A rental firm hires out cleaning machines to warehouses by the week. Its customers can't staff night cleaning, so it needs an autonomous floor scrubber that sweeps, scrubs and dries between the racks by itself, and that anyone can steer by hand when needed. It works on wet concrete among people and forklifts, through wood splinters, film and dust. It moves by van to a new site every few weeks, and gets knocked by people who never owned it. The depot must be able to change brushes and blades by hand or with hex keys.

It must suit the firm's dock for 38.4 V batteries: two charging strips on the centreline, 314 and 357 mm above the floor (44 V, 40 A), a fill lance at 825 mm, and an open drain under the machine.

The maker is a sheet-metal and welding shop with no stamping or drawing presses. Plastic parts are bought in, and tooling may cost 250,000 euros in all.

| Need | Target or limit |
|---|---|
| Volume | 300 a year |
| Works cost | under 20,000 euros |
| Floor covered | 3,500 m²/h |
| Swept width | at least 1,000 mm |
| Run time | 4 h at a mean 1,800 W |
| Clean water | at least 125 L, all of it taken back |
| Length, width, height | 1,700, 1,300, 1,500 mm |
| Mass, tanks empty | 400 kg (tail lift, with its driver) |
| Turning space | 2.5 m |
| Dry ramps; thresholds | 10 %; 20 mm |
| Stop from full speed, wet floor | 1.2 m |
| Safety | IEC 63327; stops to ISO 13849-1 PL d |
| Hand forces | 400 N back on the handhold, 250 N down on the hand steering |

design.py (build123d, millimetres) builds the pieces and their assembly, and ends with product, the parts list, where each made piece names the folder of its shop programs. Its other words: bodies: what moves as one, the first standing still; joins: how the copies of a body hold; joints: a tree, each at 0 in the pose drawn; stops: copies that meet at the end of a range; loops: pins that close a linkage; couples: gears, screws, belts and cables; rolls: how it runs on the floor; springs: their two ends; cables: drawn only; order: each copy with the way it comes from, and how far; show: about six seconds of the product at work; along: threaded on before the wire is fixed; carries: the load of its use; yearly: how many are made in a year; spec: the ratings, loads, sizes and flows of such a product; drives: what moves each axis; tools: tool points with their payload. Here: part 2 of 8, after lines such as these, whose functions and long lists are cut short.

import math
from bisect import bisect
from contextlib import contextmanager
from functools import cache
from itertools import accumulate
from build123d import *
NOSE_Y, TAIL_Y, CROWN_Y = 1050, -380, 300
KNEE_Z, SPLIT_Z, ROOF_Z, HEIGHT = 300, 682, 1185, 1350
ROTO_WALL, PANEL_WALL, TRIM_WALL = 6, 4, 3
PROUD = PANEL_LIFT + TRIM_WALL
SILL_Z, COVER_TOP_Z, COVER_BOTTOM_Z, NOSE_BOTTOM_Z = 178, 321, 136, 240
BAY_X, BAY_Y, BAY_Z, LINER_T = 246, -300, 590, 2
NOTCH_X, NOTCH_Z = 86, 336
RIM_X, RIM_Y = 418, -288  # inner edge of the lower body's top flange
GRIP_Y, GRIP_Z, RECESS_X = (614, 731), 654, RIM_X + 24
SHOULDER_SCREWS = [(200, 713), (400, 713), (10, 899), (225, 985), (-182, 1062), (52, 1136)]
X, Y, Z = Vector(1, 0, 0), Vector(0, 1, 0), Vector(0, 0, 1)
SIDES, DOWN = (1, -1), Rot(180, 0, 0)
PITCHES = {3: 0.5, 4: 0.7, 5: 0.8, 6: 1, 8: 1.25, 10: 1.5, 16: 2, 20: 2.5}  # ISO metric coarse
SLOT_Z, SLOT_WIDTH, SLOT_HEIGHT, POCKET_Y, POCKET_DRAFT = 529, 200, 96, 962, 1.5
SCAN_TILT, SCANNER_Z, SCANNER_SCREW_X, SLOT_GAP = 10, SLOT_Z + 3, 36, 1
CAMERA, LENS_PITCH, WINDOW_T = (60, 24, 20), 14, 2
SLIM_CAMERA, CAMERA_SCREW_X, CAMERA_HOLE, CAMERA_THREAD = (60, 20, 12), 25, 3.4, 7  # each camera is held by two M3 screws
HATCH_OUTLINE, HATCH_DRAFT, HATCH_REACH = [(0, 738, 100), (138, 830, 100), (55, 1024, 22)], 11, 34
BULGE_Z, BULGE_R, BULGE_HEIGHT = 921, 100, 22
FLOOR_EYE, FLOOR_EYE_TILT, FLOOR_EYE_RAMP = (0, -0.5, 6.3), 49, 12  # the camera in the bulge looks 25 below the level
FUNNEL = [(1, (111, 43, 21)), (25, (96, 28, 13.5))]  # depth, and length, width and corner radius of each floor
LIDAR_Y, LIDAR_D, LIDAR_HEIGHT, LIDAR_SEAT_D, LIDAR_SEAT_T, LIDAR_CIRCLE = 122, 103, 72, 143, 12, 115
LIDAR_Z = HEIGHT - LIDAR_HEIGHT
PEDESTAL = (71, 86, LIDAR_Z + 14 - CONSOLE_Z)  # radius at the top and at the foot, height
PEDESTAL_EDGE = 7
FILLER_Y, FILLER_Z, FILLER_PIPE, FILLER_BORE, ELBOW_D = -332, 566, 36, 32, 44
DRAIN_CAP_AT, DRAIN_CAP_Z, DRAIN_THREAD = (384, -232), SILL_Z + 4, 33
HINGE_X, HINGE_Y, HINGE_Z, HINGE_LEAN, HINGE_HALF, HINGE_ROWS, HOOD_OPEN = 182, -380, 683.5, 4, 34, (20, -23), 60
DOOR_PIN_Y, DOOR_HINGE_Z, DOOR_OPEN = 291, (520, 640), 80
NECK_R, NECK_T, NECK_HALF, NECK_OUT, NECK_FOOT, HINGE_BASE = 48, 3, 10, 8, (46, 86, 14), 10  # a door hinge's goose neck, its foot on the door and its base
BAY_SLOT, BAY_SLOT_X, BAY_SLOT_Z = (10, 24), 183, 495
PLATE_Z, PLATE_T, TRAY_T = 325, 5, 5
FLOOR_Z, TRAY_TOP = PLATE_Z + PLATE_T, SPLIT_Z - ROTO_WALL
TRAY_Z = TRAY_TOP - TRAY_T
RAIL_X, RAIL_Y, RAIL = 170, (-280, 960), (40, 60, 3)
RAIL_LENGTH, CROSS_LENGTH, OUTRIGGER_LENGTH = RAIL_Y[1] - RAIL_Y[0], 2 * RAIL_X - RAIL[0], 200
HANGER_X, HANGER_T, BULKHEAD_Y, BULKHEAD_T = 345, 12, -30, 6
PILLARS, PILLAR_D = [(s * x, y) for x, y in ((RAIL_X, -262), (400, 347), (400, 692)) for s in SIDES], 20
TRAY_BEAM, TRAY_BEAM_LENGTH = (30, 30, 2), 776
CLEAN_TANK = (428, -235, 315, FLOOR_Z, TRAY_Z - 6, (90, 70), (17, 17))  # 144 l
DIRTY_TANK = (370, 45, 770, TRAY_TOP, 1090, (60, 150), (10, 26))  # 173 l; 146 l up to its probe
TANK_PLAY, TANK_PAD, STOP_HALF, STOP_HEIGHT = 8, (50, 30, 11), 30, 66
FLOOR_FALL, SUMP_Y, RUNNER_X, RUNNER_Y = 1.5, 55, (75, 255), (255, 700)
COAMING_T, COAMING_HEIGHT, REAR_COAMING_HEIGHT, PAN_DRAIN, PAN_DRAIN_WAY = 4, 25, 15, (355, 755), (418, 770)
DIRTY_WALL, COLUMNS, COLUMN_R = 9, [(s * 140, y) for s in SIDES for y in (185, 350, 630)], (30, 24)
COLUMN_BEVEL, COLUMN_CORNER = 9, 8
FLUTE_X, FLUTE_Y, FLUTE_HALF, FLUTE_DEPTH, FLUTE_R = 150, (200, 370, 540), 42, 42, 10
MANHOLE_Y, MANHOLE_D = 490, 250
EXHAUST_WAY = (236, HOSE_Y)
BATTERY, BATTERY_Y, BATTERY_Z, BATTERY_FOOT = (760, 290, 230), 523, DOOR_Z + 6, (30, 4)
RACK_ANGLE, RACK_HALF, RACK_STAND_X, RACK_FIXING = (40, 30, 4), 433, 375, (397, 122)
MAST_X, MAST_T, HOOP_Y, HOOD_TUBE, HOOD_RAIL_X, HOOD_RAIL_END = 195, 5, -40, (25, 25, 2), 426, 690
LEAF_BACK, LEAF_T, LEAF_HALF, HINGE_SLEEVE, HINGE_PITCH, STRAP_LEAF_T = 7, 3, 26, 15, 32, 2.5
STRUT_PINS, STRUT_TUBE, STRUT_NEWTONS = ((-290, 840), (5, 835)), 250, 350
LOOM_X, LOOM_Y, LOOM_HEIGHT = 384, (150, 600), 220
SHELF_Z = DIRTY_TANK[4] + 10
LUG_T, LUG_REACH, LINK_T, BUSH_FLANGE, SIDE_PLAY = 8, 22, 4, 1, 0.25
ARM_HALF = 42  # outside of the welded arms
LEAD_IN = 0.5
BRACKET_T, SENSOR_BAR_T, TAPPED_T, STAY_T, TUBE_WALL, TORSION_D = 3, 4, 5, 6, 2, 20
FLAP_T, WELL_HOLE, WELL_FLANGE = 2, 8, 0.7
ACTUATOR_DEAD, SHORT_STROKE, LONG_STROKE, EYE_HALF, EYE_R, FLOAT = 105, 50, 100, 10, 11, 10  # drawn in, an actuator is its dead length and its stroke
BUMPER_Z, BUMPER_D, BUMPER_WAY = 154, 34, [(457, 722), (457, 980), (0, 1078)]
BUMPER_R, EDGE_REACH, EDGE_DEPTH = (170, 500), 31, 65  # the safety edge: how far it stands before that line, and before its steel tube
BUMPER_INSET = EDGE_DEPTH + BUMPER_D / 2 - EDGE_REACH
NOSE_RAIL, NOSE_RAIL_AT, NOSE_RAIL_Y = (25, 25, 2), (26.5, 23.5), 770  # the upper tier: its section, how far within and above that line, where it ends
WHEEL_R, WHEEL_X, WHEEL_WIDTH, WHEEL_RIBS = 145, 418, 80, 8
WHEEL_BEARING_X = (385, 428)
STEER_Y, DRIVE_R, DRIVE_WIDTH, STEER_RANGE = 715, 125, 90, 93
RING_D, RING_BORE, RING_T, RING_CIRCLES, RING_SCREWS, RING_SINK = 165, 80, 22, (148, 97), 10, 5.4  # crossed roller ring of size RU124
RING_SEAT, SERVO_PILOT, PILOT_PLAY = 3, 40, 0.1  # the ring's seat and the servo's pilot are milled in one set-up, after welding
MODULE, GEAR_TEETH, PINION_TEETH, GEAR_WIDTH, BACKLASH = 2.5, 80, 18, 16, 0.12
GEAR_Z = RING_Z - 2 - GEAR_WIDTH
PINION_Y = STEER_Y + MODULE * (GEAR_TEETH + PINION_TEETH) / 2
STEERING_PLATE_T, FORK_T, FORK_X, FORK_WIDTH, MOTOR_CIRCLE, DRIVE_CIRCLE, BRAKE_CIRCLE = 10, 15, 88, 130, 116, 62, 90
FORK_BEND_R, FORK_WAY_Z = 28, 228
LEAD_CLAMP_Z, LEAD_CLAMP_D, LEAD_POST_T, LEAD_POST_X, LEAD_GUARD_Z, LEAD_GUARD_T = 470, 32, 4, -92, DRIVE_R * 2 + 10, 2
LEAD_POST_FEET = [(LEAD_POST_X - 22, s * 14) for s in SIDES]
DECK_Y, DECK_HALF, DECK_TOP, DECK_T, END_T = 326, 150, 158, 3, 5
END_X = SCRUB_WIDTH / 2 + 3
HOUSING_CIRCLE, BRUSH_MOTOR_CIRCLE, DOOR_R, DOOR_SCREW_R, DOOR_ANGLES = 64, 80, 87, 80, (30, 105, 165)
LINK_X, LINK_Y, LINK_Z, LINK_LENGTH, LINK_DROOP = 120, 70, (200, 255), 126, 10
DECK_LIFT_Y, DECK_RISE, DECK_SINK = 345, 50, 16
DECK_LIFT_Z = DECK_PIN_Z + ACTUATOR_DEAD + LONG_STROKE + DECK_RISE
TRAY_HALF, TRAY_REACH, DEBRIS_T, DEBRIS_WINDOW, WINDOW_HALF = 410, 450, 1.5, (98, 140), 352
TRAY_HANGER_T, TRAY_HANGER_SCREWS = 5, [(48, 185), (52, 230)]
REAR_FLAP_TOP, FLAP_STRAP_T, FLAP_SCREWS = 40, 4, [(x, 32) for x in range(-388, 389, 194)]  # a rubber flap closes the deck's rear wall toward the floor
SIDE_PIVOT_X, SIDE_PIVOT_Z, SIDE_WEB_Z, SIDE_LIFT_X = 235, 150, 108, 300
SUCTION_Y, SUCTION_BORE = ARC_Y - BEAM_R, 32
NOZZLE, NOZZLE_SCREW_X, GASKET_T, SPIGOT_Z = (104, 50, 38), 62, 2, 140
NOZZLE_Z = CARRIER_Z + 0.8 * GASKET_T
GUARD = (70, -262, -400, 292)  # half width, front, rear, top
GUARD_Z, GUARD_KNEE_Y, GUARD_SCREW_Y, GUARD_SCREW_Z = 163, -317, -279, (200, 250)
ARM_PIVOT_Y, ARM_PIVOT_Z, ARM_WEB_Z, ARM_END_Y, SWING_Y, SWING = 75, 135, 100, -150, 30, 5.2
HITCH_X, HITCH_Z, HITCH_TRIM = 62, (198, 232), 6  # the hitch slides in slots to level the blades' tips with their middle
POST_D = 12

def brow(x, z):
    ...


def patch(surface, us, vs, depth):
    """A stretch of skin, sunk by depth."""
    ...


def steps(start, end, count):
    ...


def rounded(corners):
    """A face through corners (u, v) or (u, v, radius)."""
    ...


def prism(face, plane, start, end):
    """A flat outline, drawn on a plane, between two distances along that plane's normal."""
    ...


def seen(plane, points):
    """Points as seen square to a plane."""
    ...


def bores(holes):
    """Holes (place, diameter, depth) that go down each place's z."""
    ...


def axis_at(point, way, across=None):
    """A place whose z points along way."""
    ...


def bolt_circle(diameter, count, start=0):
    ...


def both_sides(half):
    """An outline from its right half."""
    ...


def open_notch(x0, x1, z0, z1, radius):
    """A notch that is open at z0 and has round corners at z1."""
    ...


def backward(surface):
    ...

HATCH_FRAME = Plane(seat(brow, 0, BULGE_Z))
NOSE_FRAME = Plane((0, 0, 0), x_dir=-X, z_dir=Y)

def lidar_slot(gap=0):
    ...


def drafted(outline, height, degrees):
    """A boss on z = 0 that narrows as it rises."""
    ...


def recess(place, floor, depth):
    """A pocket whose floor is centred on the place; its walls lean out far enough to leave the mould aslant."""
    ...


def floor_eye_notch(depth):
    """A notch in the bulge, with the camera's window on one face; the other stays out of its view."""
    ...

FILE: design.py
def hatch_form(depth):
    skin = patch(backward(brow), steps(-170, 170, 14), steps(715, 1075, 18), depth - PROUD).transform_shape(HATCH_FRAME.forward_transform)
    local = HATCH_FRAME.location.inverse()
    with BuildPart() as form:
        add(Solid.extrude(skin, -Z * 90))
        add(Pos(0, 0, BULGE_HEIGHT - BULGE_R) * Rot(0, 90, 0) * Solid.make_sphere(BULGE_R - depth) & Solid.make_box(200, 200, 60, Plane((-100, -100, -25))))
        add([recess(local * CAMERA_SEAT, (CAMERA[0] + 0.6, CAMERA[1] + 0.6, 2), depth), floor_eye_notch(depth)], mode=Mode.SUBTRACT)
        add([recess(local * FILL_PORT * Pos(0, 0, -sunken), floor, depth) for sunken, floor in FUNNEL], mode=Mode.SUBTRACT)
    return form.part


def hatch_moulding():
    """A teardrop plate with two cameras and the funnel that the dock's water lance enters."""
    local = HATCH_FRAME.location.inverse()
    corners = [(*seen(HATCH_FRAME, [brow(x, z)])[0], radius) for x, z, radius in both_sides(HATCH_OUTLINE)]
    leads = [(local * place).position for place in (CAMERA_SEAT, FUNNEL_OUTLET)]
    with BuildPart() as hatch:
        add(hatch_form(0))
        add(hatch_form(TRIM_WALL), mode=Mode.SUBTRACT)
        add(prism(rounded(corners), Plane.XY, -70, 40), mode=Mode.INTERSECT)
        add(bores([(Pos(lead), d, 6) for lead, d in zip(leads, (9, 14))]), mode=Mode.SUBTRACT)
        add(block(-LENS_PITCH - 6, LENS_PITCH + 6, FLOOR_EYE[1] - 4, FLOOR_EYE[1] + 6.2, -10, 20, 2), mode=Mode.SUBTRACT)
    return hatch.part


def make_front_hatch():
    with BuildPart() as hatch:
        add(hatch_moulding())
        add(bores(HATCH_HOLES), mode=Mode.SUBTRACT)
    return hatch.part


def make_fill_flap():
    """A slit rubber membrane that closes the funnel. The dock's lance pushes through it and seals on the hose tail behind."""
    length, width, radius = FUNNEL[0][1]
    with BuildPart() as flap:
        with BuildSketch():
            RectangleRounded(length - 0.2, width - 0.2, radius)
            SlotOverall(length - 16, 1.6, mode=Mode.SUBTRACT)
            SlotOverall(width - 16, 1.6, rotation=90, mode=Mode.SUBTRACT)
        extrude(amount=FLAP_T)
    return flap.part


def make_pod_window():
    """Dark acrylic that lets the camera's infrared through; the camera's screws hold it."""
    return plate(panel(-CAMERA[0] / 2, CAMERA[0] / 2, -CAMERA[1] / 2, CAMERA[1] / 2), WINDOW_T, [(CAMERA_HOLE, [(s * CAMERA_SCREW_X, 0) for s in SIDES])])


SCANNER_SEAT = Plane((0, POCKET_Y, SCANNER_Z), x_dir=X, z_dir=Y.rotate(Axis.X, -SCAN_TILT))
POCKET_GATE = (0, POCKET_Y - 10.5, SLOT_Z - SLOT_HEIGHT / 2 + 5.7)  # on a flat at the lower edge of its back


def pocket_form(depth):
    with BuildPart() as form:
        add(NOSE_FRAME.location * Pos(0, SLOT_Z, NOSE_Y + 6) * DOWN * drafted(Pos(0, -SLOT_Z) * lidar_slot(depth - 0.1), NOSE_Y + 26 - POCKET_Y, POCKET_DRAFT))
        split(bisect_by=SCANNER_SEAT.offset(depth - TRIM_WALL))
        split(bisect_by=Plane.ZX.offset(POCKET_GATE[1] + depth))
    return form.part


def make_lidar_pocket():
    with BuildPart() as pocket:
        add(pocket_form(0))
        add(pocket_form(TRIM_WALL), mode=Mode.SUBTRACT)
        add(Solid.extrude(patch(backward(brow), steps(-120, 120, 10), steps(460, 600, 6), 0.3), Y * 60), mode=Mode.SUBTRACT)
        add(bores([(axis_at(place.position + Y * 2, Y), d, 9) for place, d in zip([*SCANNER_SCREWS, SCANNER_LEAD], (5.5, 5.5, 16))]), mode=Mode.SUBTRACT)
    return pocket.part


# The scanner and its pocket hang from the upper tray, so that the nose comes off without upsetting its field
SCANNER_BAR, SCANNER_BAR_R = (5, 90), 15
SCANNER_BACK = SCANNER_SEAT.offset(-TRIM_WALL - SCANNER_BAR[0] / 2)
SCANNER_BAR_Z = TRAY_Z - SCANNER_BAR[0] / 2
SCANNER_BAR_CORNERS = [(DIRTY_TANK[2] - 30, SCANNER_BAR_Z), *((SCANNER_BACK.origin.Y + (z - SCANNER_BACK.origin.Z) * math.tan(math.radians(SCAN_TILT)), z) for z in (SCANNER_BAR_Z, SCANNER_Z - 22))]
SCANNER_BAR_HOLES = [(SCANNER_SEAT.location * Pos(x, 0, -TRIM_WALL), d, SCANNER_BAR[0] + 1) for x, d in ((-SCANNER_SCREW_X, 4.5), (0, 16), (SCANNER_SCREW_X, 4.5))]


def make_scanner_bracket():
    with BuildPart() as bracket:
        with BuildSketch(Plane.YZ):
            add(strip(SCANNER_BAR_CORNERS, SCANNER_BAR[0], SCANNER_BAR_R - SCANNER_BAR[0] / 2))
        extrude(amount=SCANNER_BAR[1] / 2, both=True)
        add(bores(SCANNER_BAR_HOLES), mode=Mode.SUBTRACT)
    return bracket.part


def pedestal_form(depth):
    """Its top edge is rounded outside and bevelled within."""
    top, foot, height = PEDESTAL
    r, z, slope = top - depth + depth * (foot - top) / height, height - depth, (foot - top) / height
    bevel = 0.6 * (PEDESTAL_EDGE - depth)
    edge = [(r + bevel * slope, z - bevel), (r - bevel, z)] if depth else [(r, z, PEDESTAL_EDGE)]
    return turned([(0, 0), (foot - depth, 0), (foot - depth, 2.8), *edge, (0, z)])


def pedestal_moulding():
    with BuildPart() as pedestal:
        add(pedestal_form(0))
        add([pedestal_form(TRIM_WALL), *bores([(Pos(0, 0, PEDESTAL[2]), LIDAR_D + 1.2, 5)])], mode=Mode.SUBTRACT)
    return pedestal.part


def make_lidar_pedestal():
    with BuildPart() as pedestal:
        add(pedestal_moulding())
        add(bores(PEDESTAL_HOLES), mode=Mode.SUBTRACT)
    return pedestal.part


def nozzle_form(depth):
    with BuildPart() as form:
        add(drafted(panel(depth - NOZZLE[0] / 2, NOZZLE[0] / 2 - depth, depth - NOZZLE[1] / 2, NOZZLE[1] / 2 - depth, 10 - depth), NOZZLE[2] - depth, 1.5))
        add(drafted(disc(40.2 - 2 * depth), SPIGOT_Z - NOZZLE_Z, 0.8))
    return form.part


def nozzle_foot(thickness):
    outline = rounded(both_sides([(NOZZLE[0] / 2 + 3, -NOZZLE[1] / 2 - 1, 8), (NOZZLE_SCREW_X + 10, -12, 8), (NOZZLE_SCREW_X + 10, 12, 8), (NOZZLE[0] / 2 + 3, NOZZLE[1] / 2 + 1, 8)]))
    return plate(outline, thickness, [(SUCTION_BORE, [(0, 0)]), (5.5, [(x, 0) for x, _ in NOZZLE_SCREWS])])


def make_suction_nozzle():
    """Covers the squeegee's suction hole; the hose's rubber cuff grips its tapered spigot."""
    with BuildPart() as nozzle:
        add(nozzle_foot(TRIM_WALL))
        add(nozzle_form(0))
        add(nozzle_form(TRIM_WALL), mode=Mode.SUBTRACT)
    return nozzle.part


def make_nozzle_gasket():
    return nozzle_foot(GASKET_T)


def guard_form(depth):
    """A sloping hood over the suction hose, open to the front."""
    (half, front, rear, top), lean = GUARD, lambda run: run * math.tan(math.radians(1))
    low, knee = GUARD_Z + depth, 0.45 * depth
    side = [(front, low + 1 - lean(front - rear)), (rear + depth, low + 1), (rear + depth, GUARD_Z + 30 - knee, 12 - depth + 3), (GUARD_KNEE_Y + knee, top - depth, 30 - depth), (front, top - depth + lean(front - GUARD_KNEE_Y))]
    with BuildPart() as form:
        add(prism(rounded(side), Plane.YZ, -half, half))
        add(prism(rounded(both_sides([(half - depth - lean(front - rear + 1), rear - 1), (half - depth, front)])), Plane.XY, 100, 300), mode=Mode.INTERSECT)
        fillet([e for e in form.edges() if abs(e.center().X) > 50 and e.center().Z > low + 3 and e.center().Y < front - 1], 9 - depth)
    return form.part


def guard_moulding():
    """The hose's cuff swings and rises through the notch in its floor, and the hose leaves by the one in its top."""
    with BuildPart() as guard:
        add(guard_form(0))
        add([guard_form(TRIM_WALL), prism(rounded(both_sides([(61, SUCTION_Y - 29, 20), (63.5, GUARD[1] + 5)])), Plane.XY, GUARD_Z - 10, GUARD_Z + 10),
             prism(rounded(both_sides([(50, GUARD_KNEE_Y + 2, 14), (51.5, GUARD[1] + 5)])), Plane.XY, 270, 300)], mode=Mode.SUBTRACT)
    return guard.part


GUARD_WALL_X = GUARD[0] - (GUARD[1] - GUARD_SCREW_Y) * math.tan(math.radians(1))
GUARD_HOLES = [(axis_at((s * GUARD_WALL_X, GUARD_SCREW_Y, z), s * X), WELL_HOLE, 5) for s in SIDES for z in GUARD_SCREW_Z]


def make_suction_guard():
    with BuildPart() as guard:
        add(guard_moulding())
        add(bores(GUARD_HOLES), mode=Mode.SUBTRACT)
    return guard.part


# ---------------------------------------------------------------- shapes that many pieces share
def strip(line, thickness, radius):
    """The section of a sheet folded along a centre line."""
    ways = [(Vector(b) - Vector(a)).normalized() for a, b in zip(line, line[1:])]
    lefts = [Z.cross(way) * thickness / 2 for way in ways]

    def edge(side):
        bends = [(*tuple(Vector(p) + (m + n) * side / (1 + u.dot(v)))[:2], radius + thickness * (side * u.cross(v).Z < 0)) for p, m, n, u, v in zip(line[1:], lefts, lefts[1:], ways, ways[1:])]
        return [tuple(Vector(line[0]) + lefts[0] * side)[:2], *bends, tuple(Vector(line[-1]) + lefts[-1] * side)[:2]]

    return rounded(edge(1) + edge(-1)[::-1])


def plate(outline, thickness, holes=(), windows=(), plane=Plane.XY):
    """A flat piece. holes: (diameter, centres); a thread is drawn at its major diameter."""
    with BuildPart() as flat:
        with BuildSketch(plane):
            add(outline)
            for window in windows:
                add(window, mode=Mode.SUBTRACT)
            for d, centres in holes:
                with Locations(*centres):
                    Circle(d / 2, mode=Mode.SUBTRACT)
        extrude(amount=thickness)
    return flat.part


def panel(u0, u1, v0, v1, radius=3):
    return rounded([(u0, v0, radius), (u1, v0, radius), (u1, v1, radius), (u0, v1, radius)])


def disc(d):
    return Face(Wire.make_circle(d / 2))


def tapped(place, d, depth):
    """A blind thread, and the tapping drill's hole and point below it."""
    core, floor = (d - PITCHES[d]) / 2, -depth - 2 * PITCHES[d]
    half = rounded([(0, 2), (d / 2, 2), (d / 2, -depth), (core, -depth), (core, floor), (0, floor - 0.6 * core)])
    return place * Solid.revolve(Plane.XZ * half, 360, Axis.Z)


def turned(profile, holes=(), threads=()):
    """A piece of revolution about z, from its half section (radius, z)."""
    with BuildPart() as piece:
        with BuildSketch(Plane.XZ):
            add(rounded(profile))
        revolve(axis=Axis.Z)
        if cuts := bores(holes) + [tapped(*thread) for thread in threads]:
            add(cuts, mode=Mode.SUBTRACT)
    return piece.part


def stack(*lengths):
    """A half section from (diameter, from z, to z), one after the other."""
    return [(0, lengths[0][1]), *(point for d, z0, z1 in lengths for point in ((d / 2, z0), (d / 2, z1))), (0, lengths[-1][2])]


def sleeve(outer, inner, length):
    return turned([(inner / 2, 0), (outer / 2, 0), (outer / 2, length), (inner / 2, length)])


def angle_bracket(foot, leg, holes=(), width=30, thickness=BRACKET_T):
    """The leg's outer face is x = 0, the foot's underside z = 0, and the foot points to -x."""
    with BuildPart() as bracket:
        with BuildSketch(Plane.XZ):
            add(strip([(-foot, thickness / 2), (-thickness / 2, thickness / 2), (-thickness / 2, leg)], thickness, thickness))
        extrude(amount=width / 2, both=True)
        if holes:
            add(bores(holes), mode=Mode.SUBTRACT)
    return bracket.part


def box_section(size):
    width, height, wall = size
    with BuildSketch() as section:
        RectangleRounded(width, height, 2 * wall)
        RectangleRounded(width - 2 * wall, height - 2 * wall, wall, mode=Mode.SUBTRACT)
    return section.sketch


def box_tube(length, size=RAIL):
    return plate(box_section(size), length)


def slot(d, x, y0, y1):
    """An upright slot between two centres."""
    with BuildSketch() as outline:
        with Locations((x, (y0 + y1) / 2)):
            SlotCenterToCenter(y1 - y0, d, rotation=90)
    return outline.sketch


def bent_bar(corners, radii, section):
    """A section swept along straights and bends in the xy plane."""
    line = Wire.make_polygon(corners, close=False)
    for corner, radius in zip(corners[1:-1], radii):
        line = line.fillet_2d(radius, [line.vertices().sort_by_distance((*corner, 0))[0]])
    with BuildPart() as bar:
        with BuildSketch(Plane(corners[0], x_dir=Z.cross(Vector(corners[1]) - Vector(corners[0])), z_dir=Vector(corners[1]) - Vector(corners[0]))):
            add(section)
        sweep(path=line)
    return bar.part


# ---------------------------------------------------------------- welded frame
def make_chassis_plate():
    outline = rounded(both_sides([(90, -236, 10), (90, BAY_Y + LINER_T), (315, BAY_Y + LINER_T, 30), (425, -190, 60), (442, -100, 100), (442, 800, 100), (385, 925, 60), (180, 1010, 100)]))
    holes = [(RING_D + 7, [(0, STEER_Y)]), (44, [(0, PINION_Y)]), (GROMMET_HOLES[0], FLOOR_GROMMETS), (TANK_WAY, [TANK_OUTLET]), (TANK_WAY + 12, [TANK_DRAIN]),
             (GROMMET_HOLES[1], [FLOOR_WAY, EXHAUST_WAY]), (5, [p for name, at in ON_FLOOR for p in feet_of(name, at)] + DROP_FEET), (5.5, HANGING_FEET),
             (120, [(x, y) for x in (-270, 0, 270) for y in (60, 210, 444)])]
    return plate(outline, PLATE_T, holes, [panel(-30, 70, DECK_LIFT_Y - 26, DECK_LIFT_Y + 26, 8)])


def make_bay_liner():
    """Back, sides and ceiling of the rear bay; its edges follow the lower body's tail."""
    t, side, back, top = LINER_T, BAY_X + LINER_T / 2, BAY_Y + LINER_T / 2, BAY_Z + LINER_T / 2
    with BuildPart() as liner:
        with BuildSketch(Plane.XY.offset(SILL_Z)):
            add(strip([(-side, -380), (-side, back), (side, back), (side, -380)], t, t))
        extrude(amount=BAY_Z - SILL_Z - 2 * t)
        add(prism(rounded([(-363, SILL_Z), (-359, BAY_Z - t), (-400, BAY_Z - t), (-400, SILL_Z)]), Plane.YZ, -300, 300), mode=Mode.SUBTRACT)
        with BuildSketch(Plane.YZ):
            add(strip([(back, BAY_Z - 20), (back, top), (-380, top)], t, t))
        extrude(amount=BAY_X - 2 * t, both=True)
        add(prism(rounded(both_sides([(BAY_X, -400), (BAY_X, -359), (150, -369, 500)])), Plane.XY, BAY_Z - 1, BAY_Z + 5), mode=Mode.SUBTRACT)
        add([prism(open_notch(-NOTCH_X, NOTCH_X, 100, NOTCH_Z, 18), Plane.XZ, -BAY_Y - 5, -BAY_Y + 5), prism(slot(ELBOW_D + 2, 0, -400, FILLER_Y), Plane.XY, BAY_Z - 1, BAY_Z + 5), *bores(LINER_HOLES)], mode=Mode.SUBTRACT)
        with BuildSketch(Plane.XZ.offset(-BAY_Y)):
            with Locations(*((s * BAY_SLOT_X, BAY_SLOT_Z) for s in SIDES)):
                RectangleRounded(*BAY_SLOT, 3)
        extrude(amount=-t, mode=Mode.SUBTRACT)
    return liner.part


def make_frame_rail():
    return box_tube(RAIL_LENGTH)


def make_cross_member():
    return box_tube(CROSS_LENGTH)


def make_outrigger():
    return box_tube(OUTRIGGER_LENGTH)


def make_bulkhead():
    """The squeegee's arm passes through the notch in its lower edge."""
    outer, inner, under = RAIL_X + RAIL[0] / 2 + 0.3, RAIL_X - RAIL[0] / 2 - 0.3, PLATE_Z - RAIL[1] - 0.3
    outline = rounded(both_sides([(ARM_HALF + 8, HITCH_Z[0] - 20, 8), (ARM_HALF + 8, 110, 8), (HANGER_X, 110), (HANGER_X, PLATE_Z), (outer, PLATE_Z), (outer, under), (inner, under), (inner, PLATE_Z)]))
    slots = [slot(9, x, z - HITCH_TRIM, z + HITCH_TRIM) for x, z in HITCH_SCREWS]
    return plate(outline, BULKHEAD_T, [(60, [(s * 265, 235) for s in SIDES]), (GROMMET_HOLES[1], [BULKHEAD_WAY]), (12.5, [SPOUT_AT])], slots, Plane.XZ)


HITCH_SCREWS, HITCH_Y = [(s * HITCH_X, z) for s in SIDES for z in HITCH_Z], BULKHEAD_Y + BULKHEAD_T / 2 + LUG_T


def make_hitch_plate():
    return plate(panel(-HITCH_X - 18, HITCH_X + 18, HITCH_Z[0] - 16, HITCH_Z[1] + 18, 8), LUG_T, [(8, HITCH_SCREWS)], plane=Plane.XZ)


def make_hitch_lug():
    y, z = ARM_PIVOT_Y, ARM_PIVOT_Z
    return plate(rounded([(HITCH_Y, HITCH_Z[0] - 14), (y - 8, z - 15, 14), (y + 15, z - 15, 14), (y + 15, z + 20, 25), (HITCH_Y + 14, HITCH_Z[1] + 16, 12), (HITCH_Y, HITCH_Z[1] + 16)]), LUG_T, [(8, [(y, z)])], plane=Plane.YZ)


def make_guard_bracket():
    reach, half = GUARD_SCREW_Y - BAY_Y - LINER_T, (GUARD_SCREW_Z[1] - GUARD_SCREW_Z[0]) / 2
    return angle_bracket(40, reach + 13, [(axis_at((0, s * half, reach), X), CLEAR, 4) for s in SIDES], width=2 * half + 30)


def make_axle_hanger():
    return plate(rounded(both_sides([(52, WHEEL_R - 45, 30), (105, PLATE_Z)])), HANGER_T, [(30.2, [(0, WHEEL_R)]), (6.2, [(0, WHEEL_R + AXLE_PIN_R)]), (8, [(s * y, z) for s in SIDES for y, z in TRAY_HANGER_SCREWS])], plane=Plane.YZ)


STEERING_BORE, SERVO_AT, RING_SEAT_R = 128, (0, PINION_Y - STEER_Y), (RING_D + PILOT_PLAY) / 2
STEERING_PLATE_THREADS = [(Pos(*at, STEERING_PLATE_T), 5, STEERING_PLATE_T) for at in bolt_circle(RING_CIRCLES[0], RING_SCREWS) + LEAD_POST_FEET + [(x, y + SERVO_AT[1]) for x, y in bolt_circle(70, 4, 45)]]


def steering_blank(pilot):
    return plate(panel(-130, 130, -93, 175, 20), STEERING_PLATE_T, [(STEERING_BORE, [(0, 0)]), (pilot, [SERVO_AT])])


def make_steering_plate():
    """The seat in its underside holds the ring flat, and at the gears' distance from the servo."""
    with BuildPart() as seated:
        add(steering_blank(SERVO_PILOT + PILOT_PLAY))
        with BuildSketch(Plane.XZ):
            add(rounded([(0, 0), (RING_SEAT_R + LEAD_IN, 0), (RING_SEAT_R, LEAD_IN), (RING_SEAT_R, RING_SEAT), (0, RING_SEAT)]))
        revolve(axis=Axis.Z, mode=Mode.SUBTRACT)
        add(bores(STEERING_PLATE_THREADS), mode=Mode.SUBTRACT)
    return seated.part


def make_lug():
    """Stands on z = 0 and takes a shoulder screw along x."""
    return plate(rounded(both_sides([(18, 0), (14, LUG_REACH + 14, 12)])), LUG_T, [(8, [(0, LUG_REACH)])], plane=Plane.YZ)


def make_slotted_lug():
    """One cheek of a fork. Lifted, it hangs on the slot's upper end; on the floor it floats; at the lower end it is pressed down."""
    return plate(rounded(both_sides([(18, 0), (14, LUG_REACH + 14, 12)])), LINK_T, windows=[slot(10.4, 0, LUG_REACH - FLOAT, LUG_REACH - 0.2)], plane=Plane.YZ)


BRIDGE_WIDTH, BRIDGE_R, BRIDGE_TOP = 40, 15, DECK_LIFT_Z + LUG_REACH - FLOOR_Z + STAY_T / 2
BRIDGE_CORNERS = [(-66, 0), (-66, BRIDGE_TOP), (104, BRIDGE_TOP), (104, 0)]
BRIDGE_HOLE = (axis_at((BRIDGE_CORNERS[-1][0] + STAY_T / 2, 0, DECK_LIFT_Z - FLOOR_Z), X), 18, STAY_T + 1)  # lets the actuator's screw in


def make_actuator_bridge():
    with BuildPart() as bridge:
        with BuildSketch(Plane.XZ):
            add(strip(BRIDGE_CORNERS, STAY_T, BRIDGE_R - STAY_T / 2))
        extrude(amount=BRIDGE_WIDTH / 2, both=True)
        add(bores([BRIDGE_HOLE]), mode=Mode.SUBTRACT)
    return bridge.part


def make_link_lug():
    root = BULKHEAD_Y + BULKHEAD_T / 2
    return plate(rounded([(root, LINK_Z[0] - 25), (LINK_Y + 15, LINK_Z[0] - 15, 14), (LINK_Y + 15, LINK_Z[1] + 15, 14), (root, LINK_Z[1] + 35)]), LUG_T, [(8, [(LINK_Y, z) for z in LINK_Z])], plane=Plane.YZ)


def make_side_lug():
    drop = PLATE_Z - SIDE_PIVOT_Z
    return plate(rounded([(-15, -15, 14), (15, -15, 14), (36, drop), (-24, drop)]), LUG_T, [(8, [(0, 0)])], plane=Plane.XZ.offset(-LUG_T / 2))


def make_boss():
    """Gives a screw its thread under the chassis plate, where the tank lies on top."""
    return plate(disc(26), STAY_T, [(5, [(0, 0)])])


def make_tank_stop():
    return plate(rounded(both_sides([(STOP_HALF, 0), (STOP_HALF, STOP_HEIGHT, 10)])), PLATE_T, plane=Plane.XZ)


def make_drain_bracket():
    (x, y), root = DRAIN_CAP_AT, BAY_X + LINER_T
    return plate(rounded([(root, BAY_Y - 44), (root + 20, BAY_Y - 44, 30), (x + 36, y - 4, 22), (x + 2, y + 38, 22), (root + 20, BAY_Y - 4, 20), (root, BAY_Y - 4)]), COAMING_T, [(DRAIN_THREAD + 0.5, [DRAIN_CAP_AT])])


def make_cover_bracket():
    return angle_bracket(62, 48)


def make_door_bracket():
    return angle_bracket(56, 236)


def make_short_bracket():
    return angle_bracket(30, 48)


def make_door_post():
    """Hangs from the upper tray and carries the door's hinges; about the upper one."""
    top = TRAY_Z - DOOR_HINGE_Z[1] + HINGE_BASE * way_of(DOOR_HINGES[1]).X
    return plate(rounded([(-41, top), (-41, DOOR_HINGE_Z[0] - DOOR_HINGE_Z[1] - 20, 5), (-6, DOOR_HINGE_Z[0] - DOOR_HINGE_Z[1] - 20, 5), (-6, top)]), TAPPED_T, plane=Plane.YZ.offset(HINGE_BASE))


RACK_SIDE, RACK_Z = BATTERY[1] / 2 + 0.5 + RACK_ANGLE[2], BATTERY_Z - RACK_ANGLE[2]
RACK_HOLES = [(axis_at((RACK_SIDE - RACK_FIXING[1], RACK_ANGLE[2], RACK_HALF + s * RACK_FIXING[0]), Y), 9, RACK_ANGLE[2] + 1) for s in SIDES]


def make_battery_rail():
    width, height, wall = RACK_ANGLE
    with BuildPart() as rail:
        with BuildSketch():
            add(rounded([(0, 0), (width, 0), (width, wall), (wall, wall), (wall, height), (0, height)]))
        extrude(amount=2 * RACK_HALF)
        add(bores(RACK_HOLES), mode=Mode.SUBTRACT)
    return rail.part


def make_battery_stand():
    return plate(panel(-RACK_SIDE, RACK_SIDE, FLOOR_Z, RACK_Z), PLATE_T, windows=[panel(45 - RACK_SIDE, RACK_SIDE - 45, FLOOR_Z + 20, RACK_Z - 20, 20)], plane=Plane.YZ.offset(-PLATE_T / 2))


def make_battery_hook():
    """The battery's far foot slides under it."""
    gap = BATTERY_FOOT[1] + 0.3
    return plate(rounded([(0, 0), (22, 0), (16, gap + 14, 6), (-20, gap + 14, 4), (-20, gap + 3), (-14, gap), (0, gap)]), LUG_T, plane=Plane.XZ.offset(-LUG_T / 2))


def make_sensor_bracket():
    """Hangs a drop sensor under the nose."""
    drop = PLATE_Z - FRONT_DROP_Z - DROP_FIXING[1]
    holes = [(axis_at((0, k * DROP_FIXING[0], drop), X), d, 5) for k, d in ((-1, 5.5), (0, 10), (1, 5.5))] + [(Pos(DROP_FOOT[1], s * DROP_FOOT[0], SENSOR_BAR_T), 5.5, 5) for s in SIDES]
    return angle_bracket(32, drop + 22, holes, width=80, thickness=SENSOR_BAR_T)


def make_nose_bracket():
    return angle_bracket(60, NOSE_SCREW[1] + 15 - FLOOR_Z, [(axis_at((0, 0, NOSE_SCREW[1] - FLOOR_Z), X), 5, 6)], thickness=TAPPED_T)


def make_hood_bracket():
    """Carries the skin; its foot lies on the lower body's flange when the hood is shut."""
    return angle_bracket(40, SHOULDER_SCREWS[0][1] + 11 - SPLIT_Z, [(axis_at((0, 0, SHOULDER_SCREWS[0][1] - SPLIT_Z), X), 5, 6)], thickness=TAPPED_T)


def make_bumper_stay():
    top, back, over = PLATE_Z - BUMPER_Z, NOSE_RAIL_AT[0] + NOSE_RAIL[0] / 2, BUMPER_D / 2 + 0.3
    outline = rounded([(-115, top), (-115, 60, 30), (-92, -12, 15), (-BUMPER_INSET, -12), (-BUMPER_INSET, over), (-back, over), (-back, NOSE_RAIL_AT[1] + NOSE_RAIL[1] / 2), (-55, 55, 25), (-55, top)])
    return plate(outline, STAY_T, windows=[Pos(-BUMPER_INSET, 0) * disc(BUMPER_D + 0.2)], plane=Plane.XZ.offset(-STAY_T / 2))


def round_the_nose(inset, end):
    """Corners and radii of a bar that runs so far within the bumper's line, and ends at that y."""
    (side, _), (_, corner), (_, tip) = BUMPER_WAY
    slope = math.atan2(tip - corner, side)
    x, y = side - inset, tip - inset / math.cos(slope)
    return both_sides([(x, end), (x, y - x * math.tan(slope)), (0, y)]), [radius - inset for radius in (*BUMPER_R, BUMPER_R[0])]

BUMPER_CORNERS, BUMPER_RADII = round_the_nose(BUMPER_INSET, BUMPER_WAY[0][1])
NOSE_RAIL_CORNERS, NOSE_RAIL_RADII = round_the_nose(NOSE_RAIL_AT[0], NOSE_RAIL_Y)


def make_bumper():
    return bent_bar(BUMPER_CORNERS, BUMPER_RADII, Face(Wire.make_circle(BUMPER_D / 2), [Wire.make_circle(BUMPER_D / 2 - TUBE_WALL)]))


def make_bumper_rail():
    return bent_bar(NOSE_RAIL_CORNERS, NOSE_RAIL_RADII, box_section(NOSE_RAIL))


def both_ends(length, d, depth):
    return [(axis_at((0, 0, 0), -Z), d, depth), (Pos(0, 0, length), d, depth)]


PILLAR_LENGTH = TRAY_Z - FLOOR_Z
PILLAR_THREADS = [(Pos(0, 0, PILLAR_LENGTH), 10, 24)]


def make_pillar():
    return turned(stack((PILLAR_D, 0, PILLAR_LENGTH)), threads=PILLAR_THREADS)


def make_upper_tray():
    outline = rounded(both_sides([(250, -292, 20), (330, -255, 30), (420, -175, 40), (RECESS_X, -90, 60), (RECESS_X, DIRTY_TANK[2] + 15, 20)]))
    holes = [(11, PILLARS), (5, RIM_SCREWS + BOX_FEET + [p for name, at in ON_TRAY for p in feet_of(name, at)]), (GROMMET_HOLES[0], TRAY_GROMMETS), (TANK_WAY, [TANK_INLET, TANK_FULL]),
             (GROMMET_HOLES[1], [SUCTION_WAY, EXHAUST_WAY, TANK_OVERFLOW]), (PAN_DRAIN_D + 0.4, [(s * PAN_DRAIN[0], PAN_DRAIN[1]) for s in SIDES])]
    return plate(outline, TRAY_T, holes)


PAN_HALF, PAN_Y, PAN_DRAIN_D = DIRTY_TANK[0] + TANK_PLAY, (DIRTY_TANK[1] - TANK_PLAY, DIRTY_TANK[2] + TANK_PLAY), 22
END_STOP_X, SIDE_STOP_Y = 50, sum(FLUTE_Y[1:]) / 2


def coaming(start, end, height, tabs):
    """A wall of the pan, seal-welded to the tray. Its tabs are the dirty tank's stops."""
    tab = lambda u: [(u + STOP_HALF, height, 5), (u + STOP_HALF, STOP_HEIGHT, 10), (u - STOP_HALF, STOP_HEIGHT, 10), (u - STOP_HALF, height, 5)]
    return plate(rounded([(start, 0), (end, 0), (end, height), *(corner for u in tabs for corner in tab(u)), (start, height)]), COAMING_T, plane=Plane.XZ)


def make_front_coaming():
    return coaming(2 - RIM_X, RIM_X - 2, COAMING_HEIGHT, (END_STOP_X, -END_STOP_X))


def make_rear_coaming():
    return coaming(-PAN_HALF - COAMING_T, PAN_HALF + COAMING_T, REAR_COAMING_HEIGHT, (END_STOP_X, -END_STOP_X))


def make_side_coaming():
    return coaming(*PAN_Y, COAMING_HEIGHT, (SIDE_STOP_Y,))


def make_tank_runner():
    top = [(y, (y - SUMP_Y) * math.tan(math.radians(FLOOR_FALL))) for y in RUNNER_Y[::-1]]
    return plate(rounded([*((y, 0) for y in RUNNER_Y), *top]), PLATE_T, plane=Plane.YZ.offset(-PLATE_T / 2))


def make_tray_beam():
    return box_tube(TRAY_BEAM_LENGTH, TRAY_BEAM)


def make_loom_post():
    """Cable ties pass through its holes."""
    return angle_bracket(25, LOOM_HEIGHT, [(axis_at((0, 0, z), X), 8, 4) for z in steps(95, LOOM_HEIGHT - 15, 5)])


# A hinge's place: its pin lies along x, and z points out of the tail. The lower leaf is screwed through the skin, on sleeves, to a steel pad;
# the upper one is cranked through the seam, and is screwed to its pad within the cowl.
HINGES = [axis_at((s * HINGE_X, HINGE_Y, HINGE_Z), -Y.rotate(Axis.X, -HINGE_LEAN), X) for s in SIDES]
PAD_FACE, PAD_HALF = dict(zip(HINGE_ROWS, (30, LEAF_BACK + HINGE_SLEEVE))), 12
HOOD_RAIL_Z, HOOP_REAR = SPLIT_Z + TAPPED_T, HOOP_Y - HOOD_TUBE[0] / 2
HOOD_RAIL_LENGTH = HOOD_RAIL_END - HOOP_REAR
HOOP_CORNERS, HOOP_RADII = both_sides([(HOOD_RAIL_X, HOOD_RAIL_Z + HOOD_TUBE[1]), (HOOD_RAIL_X, 800), (356, SHELF_Z - HOOD_TUBE[1] / 2)]), [90] * 4


def pad_edges(row):
    """y and z of the lower and the upper edge of a pad's inner face."""
    return [tuple((HINGES[0] * Pos(0, row + k * PAD_HALF, -PAD_FACE[row] - LUG_T)).position)[1:] for k in (-1, 1)]


def make_hinge_pad():
    return plate(panel(-HINGE_HALF, HINGE_HALF, -PAD_HALF, PAD_HALF), LUG_T, [(5, [(s * HINGE_PITCH / 2, 0) for s in SIDES])])


def make_hinge_web():
    """Holds a hinge's lower pad out from under the upper tray."""
    low, high = pad_edges(HINGE_ROWS[1])
    return plate(rounded([low, (-292, low[1], 20), (-245, TRAY_Z - 10), (-245, TRAY_Z), (high[0], TRAY_Z), high]), LUG_T, plane=Plane.YZ.offset(-LUG_T / 2))


def make_mast_leg():
    (low, high), (y, z), under = pad_edges(HINGE_ROWS[0]), STRUT_PINS[0], SHELF_Z - HOOD_TUBE[1]
    hoop = [(HOOP_REAR + HOOD_TUBE[0], under - 60, 30), (HOOP_REAR + HOOD_TUBE[0], under), (HOOP_REAR, under), (HOOP_REAR, under + 14), (HOOP_REAR - 6, under + 14, 3), (HOOP_REAR - 16, under - 38, 30)]
    return plate(rounded([low, (low[0] + 24, low[1], 6), (y + 18, z - 15, 60), *hoop, (y - 17, z + 9, 30), high]), LUG_T, [(8, [(y, z)])], plane=Plane.YZ.offset(-LUG_T / 2))


def make_hoop():
    """Of sharp-edged precision tube."""
    width, height, wall = HOOD_TUBE
    return bent_bar(HOOP_CORNERS, HOOP_RADII, Rectangle(width, height) - Rectangle(width - 2 * wall, height - 2 * wall))


def make_hood_rail():
    return box_tube(HOOD_RAIL_LENGTH, HOOD_TUBE)


def make_strut_post():
    y, z = STRUT_PINS[1]
    return plate(rounded([(y - 50, TRAY_TOP), (y + 14, TRAY_TOP), (y + 14, z + 14, 12), (y - 14, z + 14, 12)]), LUG_T, [(8, [(y, z)])], plane=Plane.YZ.offset(-LUG_T / 2))


def make_mast_shelf():
    """Carries the lidar and the hand wheel's stay."""
    tab = [(110, HOOP_REAR, 20), (120, -82, 10), (152, -102, 5), (198, -75, 5)]  # under the wheel stay
    return plate(rounded([*tab, *both_sides([(198, -30, 10), (80, 205, 20)]), (-198, HOOP_REAR, 5)]), MAST_T, [(5, LIDAR_POSTS)])


def make_cowl_stay():
    with BuildPart() as stay:
        with BuildSketch(Plane.YZ):
            add(strip(COWL_STAY_CORNERS, COWL_STAY[0], COWL_STAY_R - COWL_STAY[0] / 2))
        extrude(amount=COWL_STAY[1] / 2, both=True)
        add(bores([COWL_STAY_THREAD]), mode=Mode.SUBTRACT)
    return stay.part


LIDAR_POST_LENGTH = LIDAR_Z - LIDAR_SEAT_T - SHELF_Z - MAST_T
LIDAR_POST_THREADS = both_ends(LIDAR_POST_LENGTH, 5, 13)


def make_lidar_post():
    return turned(stack((POST_D, 0, LIDAR_POST_LENGTH)), threads=LIDAR_POST_THREADS)


# Its rim is tapered like the pedestal, which it centres.
LIDAR_SEAT = [(3.3, 0), (LIDAR_SEAT_D / 2 - 0.5, 0), (LIDAR_SEAT_D / 2, 0.5), (LIDAR_SEAT_D / 2, 3.5), (LIDAR_SEAT_D / 2 - 1.4, LIDAR_SEAT_T), (3.3, LIDAR_SEAT_T)]
LIDAR_PINS = bolt_circle(89, 2)
LIDAR_SEAT_HOLES = [*((Pos(x, y, LIDAR_SEAT_T), 5.5, LIDAR_SEAT_T + 1) for x, y in bolt_circle(LIDAR_CIRCLE, 3, 90)), (Pos(0, -32, LIDAR_SEAT_T), 14, LIDAR_SEAT_T + 1),
                    *((Pos(x, y, LIDAR_SEAT_T), 4, LIDAR_SEAT_T + 1) for x, y in LIDAR_PINS)]
LIDAR_SEAT_THREADS = [(axis_at((x, y, LIDAR_SEAT_T / 2), (x, y, 0)), 4, 10) for x, y in bolt_circle(LIDAR_SEAT_D - 1, 2)]


def make_lidar_seat():
    return turned(LIDAR_SEAT, LIDAR_SEAT_HOLES, LIDAR_SEAT_THREADS)


# ---------------------------------------------------------------- tanks
def tank_plan(size, fluted, depth):
    """The outline at a depth under the outside."""
    half, rear, front = size[0] - depth, size[1] + depth, size[2] - depth
    widening = depth * (math.sqrt(2) - 1)

    def flute(x, y, along):
        at, edge, root = Vector(x, y), along * (FLUTE_HALF + widening), Z.cross(along) * (FLUTE_DEPTH + widening)
        return [tuple(at - edge)[:2], (*tuple(at + root)[:2], FLUTE_R + depth), tuple(at + edge)[:2]] if fluted else []

    side, (rear_r, front_r) = [corner for y in FLUTE_Y for corner in flute(half, y, Y)], (r - depth for r in size[5])
    return rounded(both_sides([*flute(FLUTE_X, rear, X), (half, rear, rear_r), *side, (half, front, front_r), *flute(FLUTE_X, front, -X)]))


def tank_form(size, depth, columns=()):
    """Columns are square tapers from both halves of the mould that meet in the middle; a tank that has them has grooves and a falling floor too."""
    _, _, _, bottom, top, _, edges = size
    (wide, waist), low, high, shift = (r + depth for r in COLUMN_R), bottom - 5, top - depth, depth * math.tan(math.pi / 8)
    floor = Plane((0, SUMP_Y, bottom), x_dir=X, z_dir=Z.rotate(Axis.X, FLOOR_FALL if columns else 0)).offset(depth)
    with BuildPart() as form:
        with BuildSketch(Plane.XY.offset(low)):
            add(tank_plan(size, bool(columns), depth))
        extrude(amount=high - low)
        split(bisect_by=floor)
        for end, bevel in zip((0, -1), edges):
            chamfer(form.faces().sort_by(Axis.Z)[end].edges(), bevel - depth + shift)
        for at in columns:
            foot, head, flare = bottom + (at[1] - SUMP_Y) * math.tan(math.radians(FLOOR_FALL)) + COLUMN_BEVEL + shift, top - COLUMN_BEVEL - shift, COLUMN_BEVEL + 4
            levels = ((foot - flare, wide, flare), (foot, wide, 0), ((bottom + top) / 2, waist, 0), (head, wide, 0), (head + flare, wide, flare))
            sections = [Pos(*at, z) * panel(-r - out, r + out, -r - out, r + out, COLUMN_CORNER + depth + out) for z, r, out in levels]
            add(Solid.make_loft([section.wire() for section in sections], ruled=True), mode=Mode.SUBTRACT)
    return form.part


def tank(size, wall, holes, columns=()):
    with BuildPart() as shell:
        add(tank_form(size, 0, columns))
        add([tank_form(size, wall, columns), *bores(holes)], mode=Mode.SUBTRACT)
    return shell.part


def make_clean_tank():
    return tank(CLEAN_TANK, ROTO_WALL, CLEAN_TANK_HOLES + CLEAN_TANK_PORTS)


def make_dirty_tank():
    return tank(DIRTY_TANK, DIRTY_WALL, DIRTY_TANK_HOLES + DIRTY_TANK_PORTS + [(MANHOLE, MANHOLE_D, DIRTY_WALL + 2)], COLUMNS)


# ---------------------------------------------------------------- steering and wheels
def toothed(teeth):
    """The outline of an involute gear with a tooth on +x."""
    pitch, alpha = MODULE * teeth / 2, math.radians(20)
    base, root, tip = pitch * math.cos(alpha), pitch - 1.25 * MODULE, pitch + MODULE
    involute = lambda a: math.tan(a) - a
    half = lambda r: (math.pi * MODULE / 2 - BACKLASH) / (2 * pitch) + involute(alpha) - involute(math.acos(min(base / r, 1)))
    spot = lambda r, a: (r * math.cos(a), r * math.sin(a))
    start, edges = max(base, root), []
    for k in range(teeth):
        mid, following = 2 * math.pi * k / teeth, 2 * math.pi * (k + 1) / teeth
        for side in SIDES:
            edges.append(Edge.make_three_point_arc(*(spot(r, mid + side * half(r)) for r in (start, (start + tip) / 2, tip))))
            if start > root:
                edges.append(Edge.make_line(spot(root, mid + side * half(start)), spot(start, mid + side * half(start))))
        edges.append(Edge.make_line(spot(tip, mid - half(tip)), spot(tip, mid + half(tip))))
        edges.append(Edge.make_line(spot(root, mid + half(start)), spot(root, following - half(start))))
    return Face(Wire(edges))


GEAR_BORE, GEAR_PILOT, FORK_BORE = 42, 3, 50
GEAR_BLANK = [(GEAR_BORE / 2, -GEAR_PILOT), (FORK_BORE / 2 - 0.65, -GEAR_PILOT), (FORK_BORE / 2 - 0.15, 0.5 - GEAR_PILOT), (FORK_BORE / 2 - 0.15, 0),
              (MODULE * (GEAR_TEETH + 2) / 2, 0), (MODULE * (GEAR_TEETH + 2) / 2, GEAR_WIDTH), (58, GEAR_WIDTH), (58, GEAR_WIDTH + 2),
              (RING_BORE / 2 - 0.03, GEAR_WIDTH + 2), (RING_BORE / 2 - 0.03, GEAR_WIDTH + 5.5), (RING_BORE / 2 - 0.53, GEAR_WIDTH + 6), (GEAR_BORE / 2, GEAR_WIDTH + 6)]
GEAR_HOLES = [(Pos(x, y, GEAR_WIDTH + 2), 5.5, GEAR_WIDTH + 3) for x, y in bolt_circle(RING_CIRCLES[1], RING_SCREWS)]
PINION_BORE, KEY_WIDTH, KEY_TOP = 14, 5, 9.3  # keyway to DIN 6885
PINION_BLANK = [(PINION_BORE / 2, 0), (MODULE * (PINION_TEETH + 2) / 2, 0), (MODULE * (PINION_TEETH + 2) / 2, GEAR_WIDTH), (PINION_BORE / 2 + LEAD_IN, GEAR_WIDTH), (PINION_BORE / 2, GEAR_WIDTH - LEAD_IN)]


def make_steering_gear():
    with BuildPart() as gear:
        add(turned([(min(r, 70), z) for r, z in GEAR_BLANK]))
        with BuildSketch():
            add(toothed(GEAR_TEETH))
            Circle(65, mode=Mode.SUBTRACT)
        extrude(amount=GEAR_WIDTH)
        add(bores(GEAR_HOLES), mode=Mode.SUBTRACT)
    return gear.part


def make_steering_pinion():
    with BuildPart() as pinion:
        add(plate(toothed(PINION_TEETH), GEAR_WIDTH, [(PINION_BORE, [(0, 0)])]))
        chamfer(pinion.faces().sort_by(Axis.Z)[-1].inner_wires()[0].edges(), LEAD_IN)
        add(block(0, KEY_TOP, -KEY_WIDTH / 2, KEY_WIDTH / 2, 0, GEAR_WIDTH), mode=Mode.SUBTRACT)
    return pinion.part


def make_drive_fork():
    top, leg = GEAR_Z - FORK_T / 2, FORK_X + FORK_T / 2
    with BuildPart() as fork:
        with BuildSketch(Plane.XZ):
            add(strip([(0, top), (leg, top), (leg, DRIVE_R)], FORK_T, FORK_BEND_R))
        extrude(amount=FORK_WIDTH / 2, both=True)
        with BuildSketch(Plane.XY.offset(GEAR_Z)):
            Circle(FORK_WIDTH / 2)
            split(bisect_by=Plane.YZ, keep=Keep.BOTTOM)
        extrude(amount=-FORK_T)
        with Locations(axis_at((leg, 0, DRIVE_R), X)):
            Cylinder(75, FORK_T)
        face = axis_at((FORK_X + FORK_T, 0, DRIVE_R), X, Y)
        holes = [(Pos(0, 0, GEAR_Z), FORK_BORE), *((Pos(x, y, GEAR_Z), 5) for x, y in bolt_circle(RING_CIRCLES[1], RING_SCREWS)),
                 (face, 90.4), (face * Pos(0, FORK_WAY_Z - DRIVE_R), GROMMET_HOLES[0]), *((face * Pos(x, y), 9) for x, y in bolt_circle(MOTOR_CIRCLE, 6))]
        add(bores([(place, d, FORK_T + 1) for place, d in holes]), mode=Mode.SUBTRACT)
    return fork.part


LEAD_GUARD_CORNERS = both_sides([(FORK_BORE / 2 + 4, GEAR_Z - FORK_T), (FORK_BORE / 2 + 4, LEAD_GUARD_Z + LEAD_GUARD_T / 2)])
LEAD_GUARD_X, LEAD_GUARD_LENGTH = -FORK_BORE / 2 - 5, FORK_BORE / 2 + DRIVE_WIDTH / 2 + 10
LEAD_POST_FOOT_Z, LEAD_POST_WIDTH = FLOOR_Z + STEERING_PLATE_T + LEAD_POST_T / 2, 50
LEAD_POST_CORNERS = [(LEAD_POST_X - 34, LEAD_POST_FOOT_Z), (LEAD_POST_X, LEAD_POST_FOOT_Z), (LEAD_POST_X, LEAD_CLAMP_Z - LEAD_POST_T / 2), (26, LEAD_CLAMP_Z - LEAD_POST_T / 2)]
LEAD_POST_HOLES = [(Pos(0, 0, LEAD_CLAMP_Z), LEAD_CLAMP_D, LEAD_POST_T + 1), *((Pos(*at, LEAD_POST_FOOT_Z + LEAD_POST_T / 2), 5.5, LEAD_POST_T + 1) for at in LEAD_POST_FEET)]


def make_cable_guard():
    """Welded under the fork, from behind its bore to beyond the tyre's edge; both ends are open, and shed water."""
    with BuildPart() as guard:
        with BuildSketch(Plane.YZ.offset(LEAD_GUARD_X)):
            add(strip(LEAD_GUARD_CORNERS, LEAD_GUARD_T, LEAD_GUARD_T))
        extrude(amount=LEAD_GUARD_LENGTH)
    return guard.part


def make_cable_post():
    """Holds the clamp over the steering axis, so that no slack feeds down the bore."""
    with BuildPart() as post:
        with BuildSketch(Plane.XZ):
            add(strip(LEAD_POST_CORNERS, LEAD_POST_T, LEAD_POST_T))
        extrude(amount=LEAD_POST_WIDTH / 2, both=True)
        add(bores(LEAD_POST_HOLES), mode=Mode.SUBTRACT)
    return post.part


def chamfered(*lengths):
    """A shaft's half section from (diameter, from z, to z, chamfer); each step down and each end is chamfered."""
    points = [(0, lengths[0][1])]
    for k, (d, z0, z1, c) in enumerate(lengths):
        low, high = k == 0 or lengths[k - 1][0] < d, k == len(lengths) - 1 or lengths[k + 1][0] < d
        points += [(d / 2 - c, z0), (d / 2, z0 + c)] if low else [(d / 2, z0)]
        points += [(d / 2, z1 - c), (d / 2 - c, z1)] if high else [(d / 2, z1)]
    return points + [(0, lengths[-1][2])]


AXLE_END, AXLE_TAIL, AXLE_PIN_R, AXLE_RUN_OUT = WHEEL_BEARING_X[1] + 15, 36, 21.5, 5
AXLE_TIP = AXLE_END + 25  # the thread runs right through the lock nut's nylon ring
STUB_AXLE = chamfered((20, HANGER_X - AXLE_TAIL, HANGER_X + 1, 1.6), (30, HANGER_X + 1, HANGER_X + HANGER_T, 0.5), (56, HANGER_X + HANGER_T, 375, 1), (32, 375, WHEEL_BEARING_X[0], 0.3),
                      (24.99, WHEEL_BEARING_X[0], AXLE_END - 4, 0.5), (16, AXLE_END - 4, AXLE_TIP, 1.3))
AXLE_PIN_HOLE = (Pos(0, AXLE_PIN_R, HANGER_X + HANGER_T) * DOWN, 6, 19)  # the pin keeps the axle from turning under its nuts
SPACER_LENGTH = WHEEL_BEARING_X[1] - WHEEL_BEARING_X[0] - 15
BEARING_SPACER = [(12.6, 0), (16, 0), (16, SPACER_LENGTH), (12.6, SPACER_LENGTH)]


def make_stub_axle():
    return turned(STUB_AXLE, [AXLE_PIN_HOLE])


def make_bearing_spacer():
    return turned(BEARING_SPACER)


# ---------------------------------------------------------------- scrubbing deck, about its middle on the floor
def make_deck_housing():
    wall, top = DECK_HALF - DECK_T / 2, DECK_TOP - DECK_T / 2
    with BuildPart() as housing:
        with BuildSketch(Plane.YZ):
            add(strip([(-wall, 22), (-wall, top), (wall, top), (wall, 30)], DECK_T, 4))
        extrude(amount=END_X, both=True)
        add(prism(panel(-WINDOW_HALF, WINDOW_HALF, *DEBRIS_WINDOW, 8), Plane.XZ, DECK_HALF - 5, DECK_HALF + 1), mode=Mode.SUBTRACT)
        add(bores([(axis_at((x, -DECK_HALF, z), -Y), 5.5, DECK_T + 1) for x, z in FLAP_SCREWS]), mode=Mode.SUBTRACT)
    return housing.part


DECK_REACH, HOUSING_SCREWS = DECK_HALF + 4, bolt_circle(HOUSING_CIRCLE, 3, 90)
DOOR_SCREWS = [bolt_circle(2 * DOOR_SCREW_R, 1, angle)[0] for angle in DOOR_ANGLES]
